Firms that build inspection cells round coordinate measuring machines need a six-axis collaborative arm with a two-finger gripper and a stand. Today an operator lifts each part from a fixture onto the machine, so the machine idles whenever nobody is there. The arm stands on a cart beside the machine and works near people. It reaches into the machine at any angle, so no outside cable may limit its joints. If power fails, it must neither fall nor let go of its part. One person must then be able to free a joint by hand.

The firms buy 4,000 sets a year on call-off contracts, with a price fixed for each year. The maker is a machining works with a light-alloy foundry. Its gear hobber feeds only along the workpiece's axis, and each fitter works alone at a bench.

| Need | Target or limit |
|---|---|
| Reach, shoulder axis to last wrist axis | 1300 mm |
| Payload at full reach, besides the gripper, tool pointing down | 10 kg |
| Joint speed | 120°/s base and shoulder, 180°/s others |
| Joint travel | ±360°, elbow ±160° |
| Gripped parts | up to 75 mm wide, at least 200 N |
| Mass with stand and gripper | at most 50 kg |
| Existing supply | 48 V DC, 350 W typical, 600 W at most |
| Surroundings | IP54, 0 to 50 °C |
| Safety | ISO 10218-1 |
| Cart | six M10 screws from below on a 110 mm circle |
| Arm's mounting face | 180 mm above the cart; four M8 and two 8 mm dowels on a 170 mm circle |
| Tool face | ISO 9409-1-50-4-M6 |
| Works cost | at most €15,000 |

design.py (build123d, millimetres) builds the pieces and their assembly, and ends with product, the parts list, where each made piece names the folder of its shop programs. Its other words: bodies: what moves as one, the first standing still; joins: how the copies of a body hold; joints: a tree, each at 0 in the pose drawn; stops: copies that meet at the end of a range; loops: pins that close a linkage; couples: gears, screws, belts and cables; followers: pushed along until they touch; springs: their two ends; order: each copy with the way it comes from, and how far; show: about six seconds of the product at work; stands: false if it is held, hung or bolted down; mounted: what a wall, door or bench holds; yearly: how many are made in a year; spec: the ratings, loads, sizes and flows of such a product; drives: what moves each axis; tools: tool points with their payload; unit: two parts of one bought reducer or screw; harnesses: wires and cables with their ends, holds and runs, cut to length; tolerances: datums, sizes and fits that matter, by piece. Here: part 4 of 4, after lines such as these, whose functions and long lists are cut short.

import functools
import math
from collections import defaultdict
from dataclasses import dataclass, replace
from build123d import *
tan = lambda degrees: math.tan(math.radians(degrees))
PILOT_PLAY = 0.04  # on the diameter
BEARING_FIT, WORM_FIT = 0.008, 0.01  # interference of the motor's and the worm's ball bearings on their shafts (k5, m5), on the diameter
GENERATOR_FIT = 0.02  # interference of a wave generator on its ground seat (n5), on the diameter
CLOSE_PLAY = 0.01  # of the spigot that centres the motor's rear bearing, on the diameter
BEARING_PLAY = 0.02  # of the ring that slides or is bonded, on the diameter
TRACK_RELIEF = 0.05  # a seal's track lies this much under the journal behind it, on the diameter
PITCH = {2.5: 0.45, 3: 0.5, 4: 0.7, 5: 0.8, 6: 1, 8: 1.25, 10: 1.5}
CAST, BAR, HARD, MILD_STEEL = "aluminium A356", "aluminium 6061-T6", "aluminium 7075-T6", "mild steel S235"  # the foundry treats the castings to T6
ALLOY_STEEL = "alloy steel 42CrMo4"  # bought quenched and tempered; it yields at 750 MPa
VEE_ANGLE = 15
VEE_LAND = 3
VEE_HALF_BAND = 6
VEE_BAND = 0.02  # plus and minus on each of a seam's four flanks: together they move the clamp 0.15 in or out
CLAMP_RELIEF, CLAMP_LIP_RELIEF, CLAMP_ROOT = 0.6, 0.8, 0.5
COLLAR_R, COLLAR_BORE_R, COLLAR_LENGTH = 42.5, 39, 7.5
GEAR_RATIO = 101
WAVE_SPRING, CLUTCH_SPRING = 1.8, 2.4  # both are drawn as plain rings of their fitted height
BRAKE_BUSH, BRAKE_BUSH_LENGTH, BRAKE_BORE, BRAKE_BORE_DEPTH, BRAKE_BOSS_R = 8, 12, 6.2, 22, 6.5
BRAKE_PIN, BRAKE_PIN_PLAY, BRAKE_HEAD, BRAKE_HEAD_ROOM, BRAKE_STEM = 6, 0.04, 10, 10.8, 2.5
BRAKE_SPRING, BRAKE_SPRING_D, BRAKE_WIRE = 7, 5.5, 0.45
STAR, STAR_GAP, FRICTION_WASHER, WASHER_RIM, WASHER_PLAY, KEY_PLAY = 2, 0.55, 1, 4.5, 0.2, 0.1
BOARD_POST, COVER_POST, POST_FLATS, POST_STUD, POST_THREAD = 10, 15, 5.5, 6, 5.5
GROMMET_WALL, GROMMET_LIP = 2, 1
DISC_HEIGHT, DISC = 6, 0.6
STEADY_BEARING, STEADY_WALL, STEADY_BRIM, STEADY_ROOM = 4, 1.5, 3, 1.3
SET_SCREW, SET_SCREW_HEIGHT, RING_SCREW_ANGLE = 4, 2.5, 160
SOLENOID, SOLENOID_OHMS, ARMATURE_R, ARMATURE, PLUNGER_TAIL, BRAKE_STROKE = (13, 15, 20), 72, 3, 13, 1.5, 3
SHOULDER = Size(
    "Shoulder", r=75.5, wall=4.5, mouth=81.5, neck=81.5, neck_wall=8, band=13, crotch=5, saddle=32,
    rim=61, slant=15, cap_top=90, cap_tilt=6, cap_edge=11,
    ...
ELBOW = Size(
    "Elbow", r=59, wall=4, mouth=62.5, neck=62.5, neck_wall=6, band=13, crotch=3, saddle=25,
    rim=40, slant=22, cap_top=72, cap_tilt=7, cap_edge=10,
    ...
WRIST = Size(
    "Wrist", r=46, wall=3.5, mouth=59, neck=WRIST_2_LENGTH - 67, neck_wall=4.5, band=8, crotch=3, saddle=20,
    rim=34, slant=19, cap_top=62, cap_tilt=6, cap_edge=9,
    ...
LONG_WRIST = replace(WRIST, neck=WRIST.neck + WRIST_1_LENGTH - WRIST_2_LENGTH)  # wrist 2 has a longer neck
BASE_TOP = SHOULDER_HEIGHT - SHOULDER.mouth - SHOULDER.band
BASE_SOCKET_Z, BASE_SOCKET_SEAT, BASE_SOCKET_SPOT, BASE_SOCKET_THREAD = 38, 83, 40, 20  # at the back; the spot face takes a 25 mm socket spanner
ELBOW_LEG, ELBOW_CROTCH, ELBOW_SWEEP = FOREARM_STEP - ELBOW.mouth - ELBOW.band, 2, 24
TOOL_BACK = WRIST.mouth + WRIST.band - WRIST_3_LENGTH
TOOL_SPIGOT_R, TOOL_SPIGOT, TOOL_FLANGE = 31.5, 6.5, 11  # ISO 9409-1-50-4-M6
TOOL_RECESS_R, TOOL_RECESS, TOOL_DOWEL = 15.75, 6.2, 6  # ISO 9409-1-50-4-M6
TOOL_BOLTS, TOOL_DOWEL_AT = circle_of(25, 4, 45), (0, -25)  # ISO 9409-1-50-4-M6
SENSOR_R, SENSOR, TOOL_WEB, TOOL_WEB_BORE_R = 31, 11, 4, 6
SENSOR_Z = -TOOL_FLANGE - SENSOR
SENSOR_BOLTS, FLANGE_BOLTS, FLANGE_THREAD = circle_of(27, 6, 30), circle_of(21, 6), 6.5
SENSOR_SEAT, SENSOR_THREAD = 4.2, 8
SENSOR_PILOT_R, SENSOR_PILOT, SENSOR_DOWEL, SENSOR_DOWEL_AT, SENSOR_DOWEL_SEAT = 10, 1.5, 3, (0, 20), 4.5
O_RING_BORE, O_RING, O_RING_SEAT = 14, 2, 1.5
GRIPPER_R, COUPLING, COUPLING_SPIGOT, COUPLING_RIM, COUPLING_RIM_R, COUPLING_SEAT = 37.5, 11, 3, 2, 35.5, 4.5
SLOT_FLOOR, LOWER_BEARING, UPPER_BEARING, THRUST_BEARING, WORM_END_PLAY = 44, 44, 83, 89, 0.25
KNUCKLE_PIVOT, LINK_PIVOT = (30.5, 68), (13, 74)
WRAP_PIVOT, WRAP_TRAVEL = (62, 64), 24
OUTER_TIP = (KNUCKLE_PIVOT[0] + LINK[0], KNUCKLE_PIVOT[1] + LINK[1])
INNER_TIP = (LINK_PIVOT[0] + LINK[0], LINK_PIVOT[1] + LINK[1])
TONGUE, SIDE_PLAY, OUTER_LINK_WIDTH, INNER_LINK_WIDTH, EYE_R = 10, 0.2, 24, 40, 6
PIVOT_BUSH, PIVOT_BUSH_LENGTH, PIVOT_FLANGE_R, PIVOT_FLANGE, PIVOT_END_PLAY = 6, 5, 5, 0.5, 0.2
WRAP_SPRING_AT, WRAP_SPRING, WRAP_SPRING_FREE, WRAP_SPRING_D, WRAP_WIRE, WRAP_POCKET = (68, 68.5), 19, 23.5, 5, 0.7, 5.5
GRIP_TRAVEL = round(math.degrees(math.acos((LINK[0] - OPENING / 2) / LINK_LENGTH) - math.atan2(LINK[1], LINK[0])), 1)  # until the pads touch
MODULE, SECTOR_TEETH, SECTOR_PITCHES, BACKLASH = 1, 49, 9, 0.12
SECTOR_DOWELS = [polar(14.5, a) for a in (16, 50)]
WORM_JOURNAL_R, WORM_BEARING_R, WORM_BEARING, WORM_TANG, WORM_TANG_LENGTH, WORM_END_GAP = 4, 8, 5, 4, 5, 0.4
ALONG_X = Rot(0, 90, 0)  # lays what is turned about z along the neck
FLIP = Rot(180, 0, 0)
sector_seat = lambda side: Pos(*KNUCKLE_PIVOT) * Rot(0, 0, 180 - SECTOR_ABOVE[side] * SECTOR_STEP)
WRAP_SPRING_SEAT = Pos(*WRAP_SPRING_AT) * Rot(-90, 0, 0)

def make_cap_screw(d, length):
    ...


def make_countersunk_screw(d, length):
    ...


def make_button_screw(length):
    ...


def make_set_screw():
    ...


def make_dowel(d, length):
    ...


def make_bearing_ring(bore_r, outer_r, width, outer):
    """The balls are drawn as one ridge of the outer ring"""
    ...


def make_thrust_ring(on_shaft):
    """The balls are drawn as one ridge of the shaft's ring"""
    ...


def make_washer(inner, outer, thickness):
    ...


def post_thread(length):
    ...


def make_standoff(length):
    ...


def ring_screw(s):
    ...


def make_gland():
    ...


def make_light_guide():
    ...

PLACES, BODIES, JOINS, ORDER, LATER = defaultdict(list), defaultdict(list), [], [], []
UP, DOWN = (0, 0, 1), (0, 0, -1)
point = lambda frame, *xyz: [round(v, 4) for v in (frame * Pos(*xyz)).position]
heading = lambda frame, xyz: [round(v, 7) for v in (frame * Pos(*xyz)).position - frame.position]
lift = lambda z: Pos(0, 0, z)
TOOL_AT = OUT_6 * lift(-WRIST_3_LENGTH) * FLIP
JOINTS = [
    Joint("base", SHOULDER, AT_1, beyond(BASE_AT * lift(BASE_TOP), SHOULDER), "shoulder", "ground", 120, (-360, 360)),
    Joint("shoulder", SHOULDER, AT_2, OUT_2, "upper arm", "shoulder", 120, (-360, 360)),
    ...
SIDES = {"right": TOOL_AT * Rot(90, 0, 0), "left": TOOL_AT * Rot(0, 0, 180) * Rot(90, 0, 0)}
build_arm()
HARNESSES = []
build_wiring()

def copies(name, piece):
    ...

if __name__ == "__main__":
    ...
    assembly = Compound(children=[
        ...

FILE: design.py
        *copies("Worm bearing inner ring", make_bearing_ring(WORM_JOURNAL_R, WORM_BEARING_R, WORM_BEARING, False)),  # Worm bearing inner ring
        *copies("Bearing spacer", make_washer(WORM_JOURNAL_R + 0.05, WORM_JOURNAL_R + 1, THRUST_BEARING - UPPER_BEARING - WORM_BEARING)),  # Bearing spacer
        *copies("Thrust bearing housing ring", make_thrust_ring(False)),  # Thrust bearing housing ring
        *copies("Thrust bearing shaft ring", make_thrust_ring(True)),  # Thrust bearing shaft ring
        *copies("Cable gland", make_gland()),  # Cable gland
        *copies("Light guide", make_light_guide()),  # Light guide
        *copies("Button screw M3x6", make_button_screw(6)),  # Button screw M3x6
        *copies("Button screw M3x8", make_button_screw(8)),  # Button screw M3x8
        *copies("Cap screw M3x20", make_cap_screw(3, 20)),  # Cap screw M3x20
        *copies("Cap screw M3x25", make_cap_screw(3, 25)),  # Cap screw M3x25
        *copies("Cap screw M4x8, earth", make_cap_screw(4, 8)),  # Cap screw M4x8, earth
        *copies("Cap screw M4x12", make_cap_screw(4, 12)),  # Cap screw M4x12
        *copies("Cap screw M4x30", make_cap_screw(4, 30)),  # Cap screw M4x30
        *copies("Cap screw M4x35", make_cap_screw(4, 35)),  # Cap screw M4x35
        *copies("Cap screw M5x20, 4 N m", make_cap_screw(5, 20)),  # Cap screw M5x20, 4 N m
        *copies("Cap screw M5x35", make_cap_screw(5, 35)),  # Cap screw M5x35
        *copies("Cap screw M6x12, thread lock", make_cap_screw(6, 12)),  # Cap screw M6x12, thread lock
        *copies("Cap screw M8x30", make_cap_screw(8, 30)),  # Cap screw M8x30
        *copies("Countersunk screw M3x10", make_countersunk_screw(3, 10)),  # Countersunk screw M3x10
        *copies("Countersunk screw M3x12", make_countersunk_screw(3, 12)),  # Countersunk screw M3x12
        *copies("Countersunk screw M4x10", make_countersunk_screw(4, 10)),  # Countersunk screw M4x10
        *copies("Dowel 3x8", make_dowel(3, 8)),  # Dowel 3x8
        *copies("Dowel 4x10", make_dowel(4, 10)),  # Dowel 4x10
        *copies("Dowel 5x10", make_dowel(5, 10)),  # Dowel 5x10
        *copies("Dowel 5x14", make_dowel(5, 14)),  # Dowel 5x14
        *copies("Dowel 5x24", make_dowel(5, 24)),  # Dowel 5x24
        *copies("Dowel 5x28", make_dowel(5, 28)),  # Dowel 5x28
        *copies("Dowel 5x36", make_dowel(5, 36)),  # Dowel 5x36
        *copies("Dowel 6x20", make_dowel(6, 20)),  # Dowel 6x20
        *copies("Dowel 8x16", make_dowel(8, 16)),  # Dowel 8x16
        *copies("Set screw M3x4", make_set_screw()),  # Set screw M3x4
        *copies("Set screw M3x4, 0.05 N m", make_set_screw()),  # Set screw M3x4, 0.05 N m
        *copies("Standoff M3x6", make_standoff(6)),  # Standoff M3x6
        *copies("Standoff M3x10", make_standoff(10)),  # Standoff M3x10
        *copies("Standoff M3x15", make_standoff(15)),  # Standoff M3x15
        *copies("Standoff M3x22", make_standoff(22)),  # Standoff M3x22
    ])

GREY, BLUE, BLACK, BRIGHT = "#77787a paint", "#a3c9e6 plastic", "#18181a anodised aluminium", "anodised aluminium"
GEAR_MOTOR = "flat brushless gear motor 36x22, 18:1, 24 V, 0.7 ohm, 650 rpm, 1.5 N m peak at 5 A, with Hall encoder"


def made(name, material, finish, **more):
    return {name: {"folder": name.lower().replace(" ", "_"), "material": material, "finish": finish, **more}}


def bought(name, what, material, finish, grams, **more):
    return {name: {"bought": what, "material": material, "finish": finish, "grams": round(grams, 1), **more}}


def thread(d, start, end, male=False, pitch=None):
    return {"male": male, "d": d, "pitch": pitch or PITCH[d], "from": list(start), "to": list(end)}


def joint_pieces(s, gear_grams, stator_grams, rotor_grams):
    n, shaft = s.name, f"{2 * s.end_r:g}"
    unit = f"strain wave reducer SHG-{s.gear}-100-2SO, size {s.gear}, with crossed roller bearing, solid wave generator bored {shaft} with a flat"
    motor = f"frameless brushless motor {2 * s.stator_r}x{s.stack}, 48 V, {s.motor_torque} N m at {s.motor_amps} A rms"
    solenoid = f"push solenoid actuator 13x15x20 with a tail, 12 V 2 W, 48 V for 50 ms, board mount, for a pin brake of {s.brake_torque} N m"  # one solenoid for all sizes: the torque is that of the star's clutch
    optical, magnetic = f"optical encoder kit {2 * s.disc_r} mm, 3.3 V, with leads", f"magnetic absolute ring encoder {2 * s.ring_r:g} mm, 19 bit, 3.3 V, with hub and leads"
    thin = f"ball bearing {s.steady}, {2 * s.tube_r:g}x{2 * s.steady_r:g}x{STEADY_BEARING}"
    ball = lambda ring_name, grams: {ring_name: {"bought": f"BEARING {s.bearing}"}} if s is not SHOULDER else bought(ring_name, "ball bearing 6806, 30x42x7", "steel", "steel", grams)
    return {
        **made(f"{n} housing", CAST, GREY), **made(f"{n} cap", "PC-ABS", BLUE), **made(f"{n} cap gasket", "foam", "black rubber"),
        **made(f"{n} output flange", HARD, "aluminium"), **made(f"{n} cable tube", BAR, "aluminium"), **made(f"{n} motor shaft", ALLOY_STEEL, "steel"),
        **made(f"{n} rear plate", BAR, "aluminium"), **made(f"{n} brake star", "stainless steel 420", "stainless steel"), **made(f"{n} encoder hub", BAR, "aluminium"),
        **made(f"{n} drive board", "FR4", "green plastic"), **made(f"{n} cover plate", "aluminium 5052-H32", "aluminium"),
        **made(f"{n} slide ring", "PTFE", "white plastic"), **made(f"{n} sealing ring", "rubber NBR", "black rubber"),
        **(made(f"{n} clamp half", ALLOY_STEEL, "zinc steel") | made(f"{n} heat block", BAR, "aluminium") | made(f"{n} thermal pad", "silicone", "grey rubber") if s.clamped else {}),
        **made(f"{n} tube steady", BAR, "aluminium"),
        **bought(f"{n} tube bearing outer ring", thin, "steel", "steel", 0.25 * s.steady_r), **bought(f"{n} tube bearing inner ring", thin, "steel", "steel", 0.2 * s.tube_r),
        **bought(f"{n} flexspline", unit, "steel", "steel", 0.06 * gear_grams), **bought(f"{n} circular spline", unit, "steel", "steel", 0.19 * gear_grams),
        **bought(f"{n} wave generator", unit, "steel", "steel", 0.11 * gear_grams), **bought(f"{n} crossed roller outer ring", unit, "steel", "steel", 0.39 * gear_grams),
        **bought(f"{n} crossed roller inner ring", unit, "steel", "steel", 0.25 * gear_grams,
                 threads=[thread(s.bolt, (x, y, s.roller_z), (x, y, s.roller_z + s.roller_h - 1)) for x, y in s.output_bolts]),
        **bought(f"{n} stator", motor, "steel", "copper", stator_grams), **bought(f"{n} rotor", motor, "steel", "blackened steel", rotor_grams),
        **ball(f"{n} motor bearing outer ring", 16), **ball(f"{n} motor bearing inner ring", 9),
        **bought(f"{n} shaft seal", f"shaft seal {2 * s.journal_r:g}x{2 * s.seal_r:g}x{s.seal_h} NBR", "rubber NBR", "black rubber", s.seal_r / 6),
        **bought(f"{n} inner shaft seal", f"shaft seal {2 * s.nose_r:g}x{2 * s.nose_seal_r:g}x{s.seal_h} NBR", "rubber NBR", "black rubber", s.nose_seal_r / 6),
        **bought(f"{n} bearing wave washer", f"wave washer for a {2 * s.bearing_r:g} mm bearing seat, {s.preload} N at {WAVE_SPRING} mm, {2 * WAVE_SPRING} mm free", "spring steel", "steel", s.bearing_r / 15),
        **bought(f"{n} brake wave washer", f"nested wave washer for a {shaft} mm shaft, {s.clutch_force:g} N at {CLUTCH_SPRING} mm", "spring steel", "steel", s.end_r ** 2 / 36),
        **made(f"{n} friction washer", "phosphor bronze", "bronze"),
        **bought(f"{n} circlip", f"circlip DIN 471 {shaft}x{s.circlip}", "spring steel", "blackened steel", s.end_r / 8, flexible=True),
        **bought(f"{n} brake solenoid", solenoid, "steel", "zinc steel", 8), **bought(f"{n} brake plunger", solenoid, "steel", "steel", 1.4),
        **bought(f"{n} encoder disc", optical, "stainless steel 304", "chrome", s.disc_r ** 2 / 80), **bought(f"{n} motor encoder head", optical, "PC", "#4a3a34 plastic", 5),
        **bought(f"{n} output encoder ring", magnetic, "steel", "blackened steel", s.ring_r ** 2 / 28,
                 threads=[thread(3, point(ring_screw(s), 0, 0, 0), point(ring_screw(s), 0, 0, -SET_SCREW))]),
        **bought(f"{n} output encoder head", magnetic, "PC", "black plastic", 2),
        **bought(f"{n} grommet", f"slit rubber cable grommet {s.bundle + 2 * GROMMET_WALL:g}x{s.bundle}", "rubber EPDM", "black rubber", 0.2),
    }


PIVOT_PINS = ("Dowel 5x14", "Dowel 5x24", "Dowel 5x28", "Dowel 5x36")


def standard_pieces():
    """Screws, dowels and standoffs, by the sizes in their names. All threads but those of the caps' screws get medium thread lock."""
    norms = {"Cap screw": "ISO4762", "Countersunk screw": "ISO10642", "Button screw": "ISO7380", "Set screw": "ISO4026", "Dowel": "ISO2338"}
    found = {}
    for name in PLACES:
        kind, _, size = name.split(",")[0].rpartition(" ")
        if name in PIVOT_PINS:
            found |= bought(name, f"dowel pin ISO 8734 {size}, hardened and ground", "stainless steel 420", "stainless steel", 0.15 * int(size[2:]))
        elif kind in norms:
            found[name] = {"bought": f"{norms[kind]} {size}"}
        elif kind == "Standoff":
            length = int(size[3:])
            found |= bought(name, f"hexagon spacer, male and female, {size}", "brass C360", "nickel", 0.2 * length,
                            threads=[thread(3, (0, 0, 0), (0, 0, -POST_STUD), male=True), thread(3, (0, 0, length), (0, 0, length - post_thread(length)))])
    return found


def hinge(name, on, moves, frame, limits=None):
    return {"name": name, "type": "hinge", "on": on, "moves": moves, "at": point(frame, 0, 0, 0), "axis": heading(frame, UP), **({"range": list(limits)} if limits else {})}


def arm_hinges(j):
    """The first two housings turn on their own output flanges; the others turn theirs."""
    links = (j.turns, j.housed_in) if j in JOINTS[:2] else (j.housed_in, j.turns)
    return [hinge(j.name, *links, j.at * lift(j.size.roller_z), j.limits), hinge(f"{j.name} rotor", j.housed_in, f"{j.name} rotor", j.at),
            hinge(f"{j.name} brake slip", f"{j.name} rotor", f"{j.name} brake star", j.at * lift(j.size.brake_z + STAR)) | {"holds_by": [j.washer, j.star]},
            hinge(f"{j.name} brake", j.housed_in, f"{j.name} brake plunger", j.at * Pos(*j.size.brake_at, j.size.board_top + 5), (0, BRAKE_STROKE)) | {"type": "slide"},
            hinge(f"{j.name} brake pin", j.housed_in, f"{j.name} brake pin", j.at * Pos(*j.size.brake_at, j.size.sleeve_top - BRAKE_BUSH_LENGTH / 2), (0, BRAKE_STROKE)) | {"type": "slide"}]


PADS_PARALLEL = {f"{side} wrap": 0 for side in SIDES}  # the springs hold the outer links on their stops until a part presses on the inner ones


def finger_hinges(side, frame):
    knuckle = hinge(f"{side} knuckle", "tool", f"{side} knuckle", frame * Pos(*KNUCKLE_PIVOT))
    return [knuckle | {"name": "grip", "range": [0, GRIP_TRAVEL], "after": PADS_PARALLEL} if side == "right" else knuckle,
            hinge(f"{side} wrap", f"{side} knuckle", f"{side} outer link", frame * Pos(*WRAP_PIVOT) * FLIP, (0, WRAP_TRAVEL)) | {"holds_by": "load"},
            hinge(f"{side} link", "tool", f"{side} link", frame * Pos(*LINK_PIVOT)), hinge(f"{side} finger", f"{side} outer link", f"{side} finger", frame * Pos(*OUTER_TIP))]


def fits(*features, datums=()):
    """Faces that are held closer than the rest, as (a point on the face, a round one's grade or a flat one's plus and minus), and the zone of its axis if it has one."""
    held = [{"at": list(at), "size" if isinstance(band, str) else "place": band, **({"position": zone[0]} if zone else {})} for at, band, *zone in features]
    return {"general": "ISO 2768-mK", **({"datums": [list(at) for at in datums]} if datums else {}), "features": held}


def vee_fits(s, face, way, frame=Location()):
    """Mating face, rim and flank of one half of a clamp's V; way points into the piece. The flank is gauged 1 mm under the rim."""
    flank = face + way * (VEE_LAND + tan(VEE_ANGLE))
    held = [((0, s.vee_r - 1, face), VEE_BAND), ((0, s.vee_r, face + way * VEE_LAND / 2), "h9"), ((0, s.vee_r - 1, flank), VEE_BAND)]
    return [(point(frame, *at), band) for at, band in held if s.clamped]


def clamp_fits(s):
    """The groove is gauged on the whole ring, before it is parted."""
    return fits(((0, s.vee_r + CLAMP_RELIEF, 0), "H9"), *(((0, s.vee_r - 1, way * (VEE_LAND + tan(VEE_ANGLE))), VEE_BAND) for way in (1, -1)))


def housing_fits(s):
    """The gear's seat is the datum of both motor bearings, which keeps the wave generator within 0.03 of the gear's axis."""
    neck_bore, floor, pilot = s.pilot_r if s.clamped else COLLAR_BORE_R, (0, s.teeth_r, s.gear_top), (0, s.gear_r, s.roller_z)
    return fits((pilot, "H6"), ((s.neck + 1, neck_bore, 0), "H7"), ((0, s.bearing_r, s.front_bearing + 2), "JS6", 0.02),
                ((0, s.stator_r, s.stack_z + 2), "H6", 0.02), ((0, s.r - 2, -s.mouth), 0.1), (floor, 0.05),
                ((0, s.bearing_r - 1, s.front_bearing), 0.05), ((0, s.stator_r + 2, s.sleeve_top), 0.05), ((*s.brake_at, s.sleeve_top - 2), "H7"),
                *vee_fits(s, s.neck_end, -1, ALONG_X), datums=(floor, pilot))


def flange_fits(s):
    pilot = (0, s.pilot_r - PILOT_PLAY / 2, s.flange_face - 1) if s.clamped else (0, s.flange_r, s.flange_face + 2)
    return fits((pilot, "h7"), ((0, s.tube_r + PILOT_PLAY / 2, s.gear_face - s.seal_h - 1), "H8"), ((0, s.spline_r, s.gear_face + 1), "H7"), ((0, s.nose_seal_r, s.gear_face - 2), "H8"),
                ((0, s.output_r, s.gear_face), 0.05), *(vee_fits(s, s.flange_face, 1) or [((0, s.output_r, s.flange_face), 0.05)]))


def motor_fits(s):
    """The chain through both motor bearings leaves the wave washer its height within 0.3."""
    journal, land, play = s.journal_r + BEARING_FIT / 2, s.journal_r + 0.8, BEARING_PLAY / 2
    seat, spigot = (0, s.stator_r + 2, s.sleeve_top), (0, s.stator_r - CLOSE_PLAY / 2, s.sleeve_top - 1)
    return {
        f"{s.name} motor shaft": fits(((0, journal, s.front_bearing + 2), "js5"), ((0, journal, s.rear_bearing + 2), "js5", 0.01), ((0, s.end_r - play, s.board_top), "h7"),
                                      ((0, s.end_r + GENERATOR_FIT / 2, s.roller_z), "js5", 0.01), ((0, s.nose_r - TRACK_RELIEF / 2, s.gear_face), "js7"),
                                      ((0, land, s.hub_top), 0.05), ((0, land, s.rear_bearing), 0.05), datums=((0, land, s.hub_top), (0, journal, s.front_bearing + 2))),
        f"{s.name} rear plate": fits(((0, s.bearing_r + play, s.rear_bearing + 2), "JS6", 0.02), (spigot, "h6"),
                                     (seat, 0.05), ((0, s.bearing_r - 1, s.rear_bearing + s.bearing_h + WAVE_SPRING), 0.05), datums=(seat, spigot)),
        f"{s.name} encoder hub": fits(((0, s.end_r, s.board_top), "H7"), ((0, s.end_r - play, s.board_top + DISC_HEIGHT + DISC / 2), "h7")),
        f"{s.name} cable tube": fits(((0, s.tube_r - play, s.gear_face), "h7")),
        f"{s.name} tube steady": fits(((0, s.steady_r + play, s.steady_z + 2), "H7")),
    }


def dowel_fits(seat, z):
    """The two dowels of a worm wheel sector are pressed through both halves of the lap."""
    return {"general": "ISO 2768-mK", "features": [{"at": point(seat, x, y, z), "position": 0.016} for x, y in SECTOR_DOWELS]}


def fitting_fits(s):
    return fits(((0, s.pilot_r - PILOT_PLAY / 2, VEE_HALF_BAND - 1) if s.clamped else (0, s.flange_r, 1), "h7"), *vee_fits(s, VEE_HALF_BAND, 1))


product = {
    "name": "Six-axis collaborative robot arm with two-finger gripper",
    "yearly": 4000,
    "pieces": {
        **made("Riser foot", MILD_STEEL, "#6f6a72 paint"), **made("Riser tube", MILD_STEEL, "#6f6a72 paint"), **made("Riser top", MILD_STEEL, "#6f6a72 paint"),
        **made("Base", BAR, BRIGHT), **made("Base seal", "rubber EPDM", "black rubber"),
        **joint_pieces(SHOULDER, 3100, 1150, 370), **joint_pieces(ELBOW, 1440, 613, 240), **joint_pieces(WRIST, 630, 176, 48),
        **made("Long wrist housing", CAST, GREY), **made("Elbow piece", CAST, GREY),
        **made("Brake pin", ALLOY_STEEL, "steel"), **made("Brake spring", "spring steel", "steel"),
        **bought("Brake bush", f"wrapped plain bush ISO 3547 {BRAKE_PIN}x{BRAKE_BUSH}x{BRAKE_BUSH_LENGTH}, steel lined with bronze and PTFE", "steel", "steel", 1.9),
        **bought("Prop label", "self-adhesive polycarbonate label 18x10x0.25, printed PROP UP ARM BEFORE PUSHING PLUNGER", "PC", "#f2c230 plastic", 0.1),
        **made("Upper arm tube", BAR, BRIGHT), **made("Upper arm shoulder fitting", BAR, BRIGHT), **made("Upper arm elbow fitting", BAR, BRIGHT),
        **made("Forearm tube", BAR, BRIGHT), **made("Forearm elbow fitting", BAR, BRIGHT), **made("Forearm wrist fitting", BAR, BRIGHT),
        **made("Forearm sealing ring", "rubber NBR", "black rubber"),
        **made("Tool housing", BAR, BRIGHT), **made("Tool flange", HARD, BRIGHT), **made("Tool board", "FR4", "green plastic"),
        **made("Gripper coupling", BAR, BLACK), **made("Gripper body", BAR, BLACK), **made("Palm", BAR, BLACK), **made("Worm", ALLOY_STEEL, "steel"),
        **made("Right knuckle", HARD, BLACK), **made("Left knuckle", HARD, BLACK), **made("Worm wheel sector", "phosphor bronze", "bronze"),
        **made("Outer link", HARD, BLACK), **made("Inner link", HARD, BLACK), **made("Finger", HARD, BLACK), **made("Fingertip", HARD, BLACK),
        **made("Finger spring", "spring steel", "steel"), **made("Finger pad", "rubber NBR", "black rubber"), **made("Gripper board", "FR4", "green plastic"),
        **bought("Force torque sensor", "six-axis force and torque sensor 62x11, 300 N, 30 N m, bears five times that, 3.3 V serial", HARD, "aluminium", 85,
                 threads=[thread(4, (x, y, SENSOR_Z), (x, y, SENSOR_Z + SENSOR_THREAD)) for x, y in SENSOR_BOLTS]),
        **bought("Base socket", "M23 panel socket, 6 poles, 28 A, with leads", "brass C360", "nickel", 70, threads=[thread(BASE_SOCKET_THREAD, (0, 0, 0), (0, 0, -15), True, 1.5)]),
        **bought("Tool socket", "M8 panel socket, 8 poles, with leads", "brass C360", "nickel", 5, threads=[thread(8, (0, 0, 0), (0, 0, -7), True, 1)]),
        **bought("Cable gland", "moulded cable entry M8 with strain relief", "PA6", "black plastic", 2, threads=[thread(8, (0, 0, 0), (0, 0, -9), True, 1)]),
        **bought("Light guide", "light guide 4x10", "PC", "#3a4fe0 plastic", 0.2), **bought("Board spacer", "spacer 3.2x6x3", "brass C360", "nickel", 0.5),
        **bought("Gripper gear motor", GEAR_MOTOR, "steel", "steel", 95),
        **bought("Gripper gear motor shaft", GEAR_MOTOR, "steel", "steel", 5),
        **bought("Knuckle bush", f"dry-running polymer plain bush 5x{PIVOT_BUSH}x{TONGUE}", "PA6-GF30", "dark grey plastic", 0.1),
        **bought("Pivot bush", f"dry-running polymer plain bush 5x{PIVOT_BUSH}x{PIVOT_BUSH_LENGTH} with flange {2 * PIVOT_FLANGE_R}x{PIVOT_FLANGE}", "PA6-GF30", "dark grey plastic", 0.1),
        "Worm bearing outer ring": {"bought": "BEARING 688"}, "Worm bearing inner ring": {"bought": "BEARING 688"},
        **bought("Thrust bearing housing ring", "thrust ball bearing F8-16M, 8x16x5", "steel", "steel", 1.6), **bought("Thrust bearing shaft ring", "thrust ball bearing F8-16M, 8x16x5", "steel", "steel", 2.4),
        **bought("Bearing spacer", "spacer 8x10x1", "steel", "steel", 0.2), "Sensor O-ring": {"bought": f"ORING {O_RING_BORE}x{O_RING}"},
        **standard_pieces(),
    },
    "bodies": dict(BODIES),
    "joins": JOINS,
    "joints": [*(h for j in JOINTS for h in arm_hinges(j)), hinge("worm", "tool", "worm", TOOL_AT * lift(KNUCKLE_PIVOT[1])), *(h for side in SIDES.items() for h in finger_hinges(*side))],
    "stops": [*({"joint": f"{j.name} brake", "at": end, "between": j.solenoid} for j in JOINTS for end in (0, BRAKE_STROKE)),
              {"joint": "grip", "at": 0, "between": ["Right knuckle-1", "Palm-1"]},
              *({"joint": f"{side} wrap", "at": end, "between": [f"Outer link-{k}", f"{side.title()} knuckle-1"]} for k, side in enumerate(SIDES, 1) for end in (0, WRAP_TRAVEL))],
    "springs": [{"copy": j.spring, "from": [j.housed_in, point(j.at, *j.size.brake_at, j.size.sleeve_top - BRAKE_BORE_DEPTH)],
                 "to": [f"{j.name} brake pin", point(j.at, *j.size.brake_at, j.size.sleeve_top - BRAKE_BORE_DEPTH + BRAKE_SPRING)]} for j in JOINTS]
    + [{"copy": f"Finger spring-{k}", "from": [f"{side} knuckle", point(frame * WRAP_SPRING_SEAT, 0, 0, 0)], "to": [f"{side} outer link", point(frame * WRAP_SPRING_SEAT, 0, 0, WRAP_SPRING)]}
       for k, (side, frame) in enumerate(SIDES.items(), 1)],

    "followers": [{"joint": f"{j.name} brake pin", "between": [j.pin, j.solenoid[1]], "toward": 1} for j in JOINTS],
    "loops": [{"between": [f"{side} link", f"{side} finger"], "at": point(frame, *INNER_TIP, 0), "axis": heading(frame, UP)} for side, frame in SIDES.items()],
    "couples": [
        *({"follows": f"{j.name} rotor", "drive": j.name, "ratio": -GEAR_RATIO if j in JOINTS[:2] else GEAR_RATIO, "between": [j.generator, j.flexspline if j in JOINTS[:2] else j.spline], "unit": True} for j in JOINTS),
        {"follows": "worm", "drive": "grip", "ratio": SECTOR_TEETH, "between": ["Worm-1", "Worm wheel sector-1"]},
        {"follows": "left knuckle", "drive": "worm", "ratio": 1 / SECTOR_TEETH, "between": ["Worm wheel sector-2", "Worm-1"]},
    ],
    "drives": [
        *({"joint": j.name, "by": [j.stator, j.rotor], "rated": j.size.rated, "peak": j.size.peak, "speed": j.speed, "brake": True} for j in JOINTS),
        *({"joint": f"{j.name} brake", "by": j.solenoid, "rated": 3, "peak": 3.3, "speed": 150} for j in JOINTS),
        {"joint": "grip", "by": ["Gripper gear motor-1", "Gripper gear motor shaft-1"], "rated": 9, "peak": 27, "speed": 80},
    ],
    "tools": [{"on": "Tool flange-1", "at": point(TOOL_AT, 0, 0, 0), "payload_kg": 10}],
    "tolerances": {
        **{f"{s.name} housing": housing_fits(s) for s in (SHOULDER, ELBOW, WRIST)}, "Long wrist housing": housing_fits(LONG_WRIST),
        **{f"{s.name} output flange": flange_fits(s) for s in (SHOULDER, ELBOW, WRIST)},
        "Base": fits(((0, SHOULDER.pilot_r, BASE_TOP), "H7"), *vee_fits(SHOULDER, BASE_TOP + VEE_HALF_BAND, -1)), **{f"{s.name} clamp half": clamp_fits(s) for s in (SHOULDER, ELBOW)},
        **motor_fits(SHOULDER), **motor_fits(ELBOW), **motor_fits(WRIST),
        **{f"{link} {s.name.lower()} fitting": fitting_fits(s) for link, s in (("Upper arm", SHOULDER), ("Upper arm", ELBOW), ("Forearm", ELBOW), ("Forearm", WRIST))},
        "Elbow piece": fits(((0, ELBOW.pilot_r, ELBOW_LEG + 2), "H7"), ((ELBOW_LEG + 2, ELBOW.pilot_r, 0), "H7"),
                            *(fit for leg in (Location(), ALONG_X) for fit in vee_fits(ELBOW, ELBOW_LEG + VEE_HALF_BAND, -1, leg))),
        "Tool housing": fits(((0, COLLAR_BORE_R, TOOL_BACK - 1), "H7"), ((0, SENSOR_R + PILOT_PLAY / 2, SENSOR_Z + 1), "H7")),
        "Tool flange": fits(((0, TOOL_RECESS_R, -3), "H7"), ((0, TOOL_SPIGOT_R, -3), "h8"), ((*TOOL_DOWEL_AT, -3), "H7"), ((0, SENSOR_PILOT_R, 1 - TOOL_FLANGE), "H7")),  # ISO 9409-1
        "Worm wheel sector": dowel_fits(Location(), -TONGUE / 4), **{f"{side.title()} knuckle": dowel_fits(sector_seat(side), TONGUE / 4) for side in SIDES},
        "Gripper coupling": fits(((0, TOOL_RECESS_R - PILOT_PLAY / 2, -1), "h7"), ((0, COUPLING_RIM_R, COUPLING + 1), "H8")),
    },
    "harnesses": HARNESSES,
    "order": ORDER,
    "show": [
        {"move": {"shoulder": -16, "elbow": -14, "wrist 1": -30}, "seconds": 1},
        {"move": {"grip": 30, **PADS_PARALLEL}, "seconds": 0.5},
        {"move": {"shoulder": 6, "elbow": 0, "wrist 1": 6}, "seconds": 0.9},
        {"move": {"base": 75, "wrist 2": 45, "wrist 3": 90}, "seconds": 1.3},
        {"move": {"shoulder": -22, "elbow": 4, "wrist 1": -18, "wrist 2": 0}, "seconds": 0.9},
        {"move": {"grip": 0, **PADS_PARALLEL}, "seconds": 0.5},
        {"move": {"base": 0, "shoulder": 0, "elbow": 0, "wrist 1": 0, "wrist 3": 0}, "seconds": 1.3},
        {"move": {f"{j.name} brake": BRAKE_STROKE for j in JOINTS}, "seconds": 0.2},
    ],
    "stands": False,
    "mounted": ["Riser foot-1"],
    "spec": {"grams": 41500, "volts": 48, "watts": 350, "ip": 54, "celsius": [0, 50], "mates": [["Tool flange-1", "PCD 50"], ["Base-1", "PCD 170"]]},
}
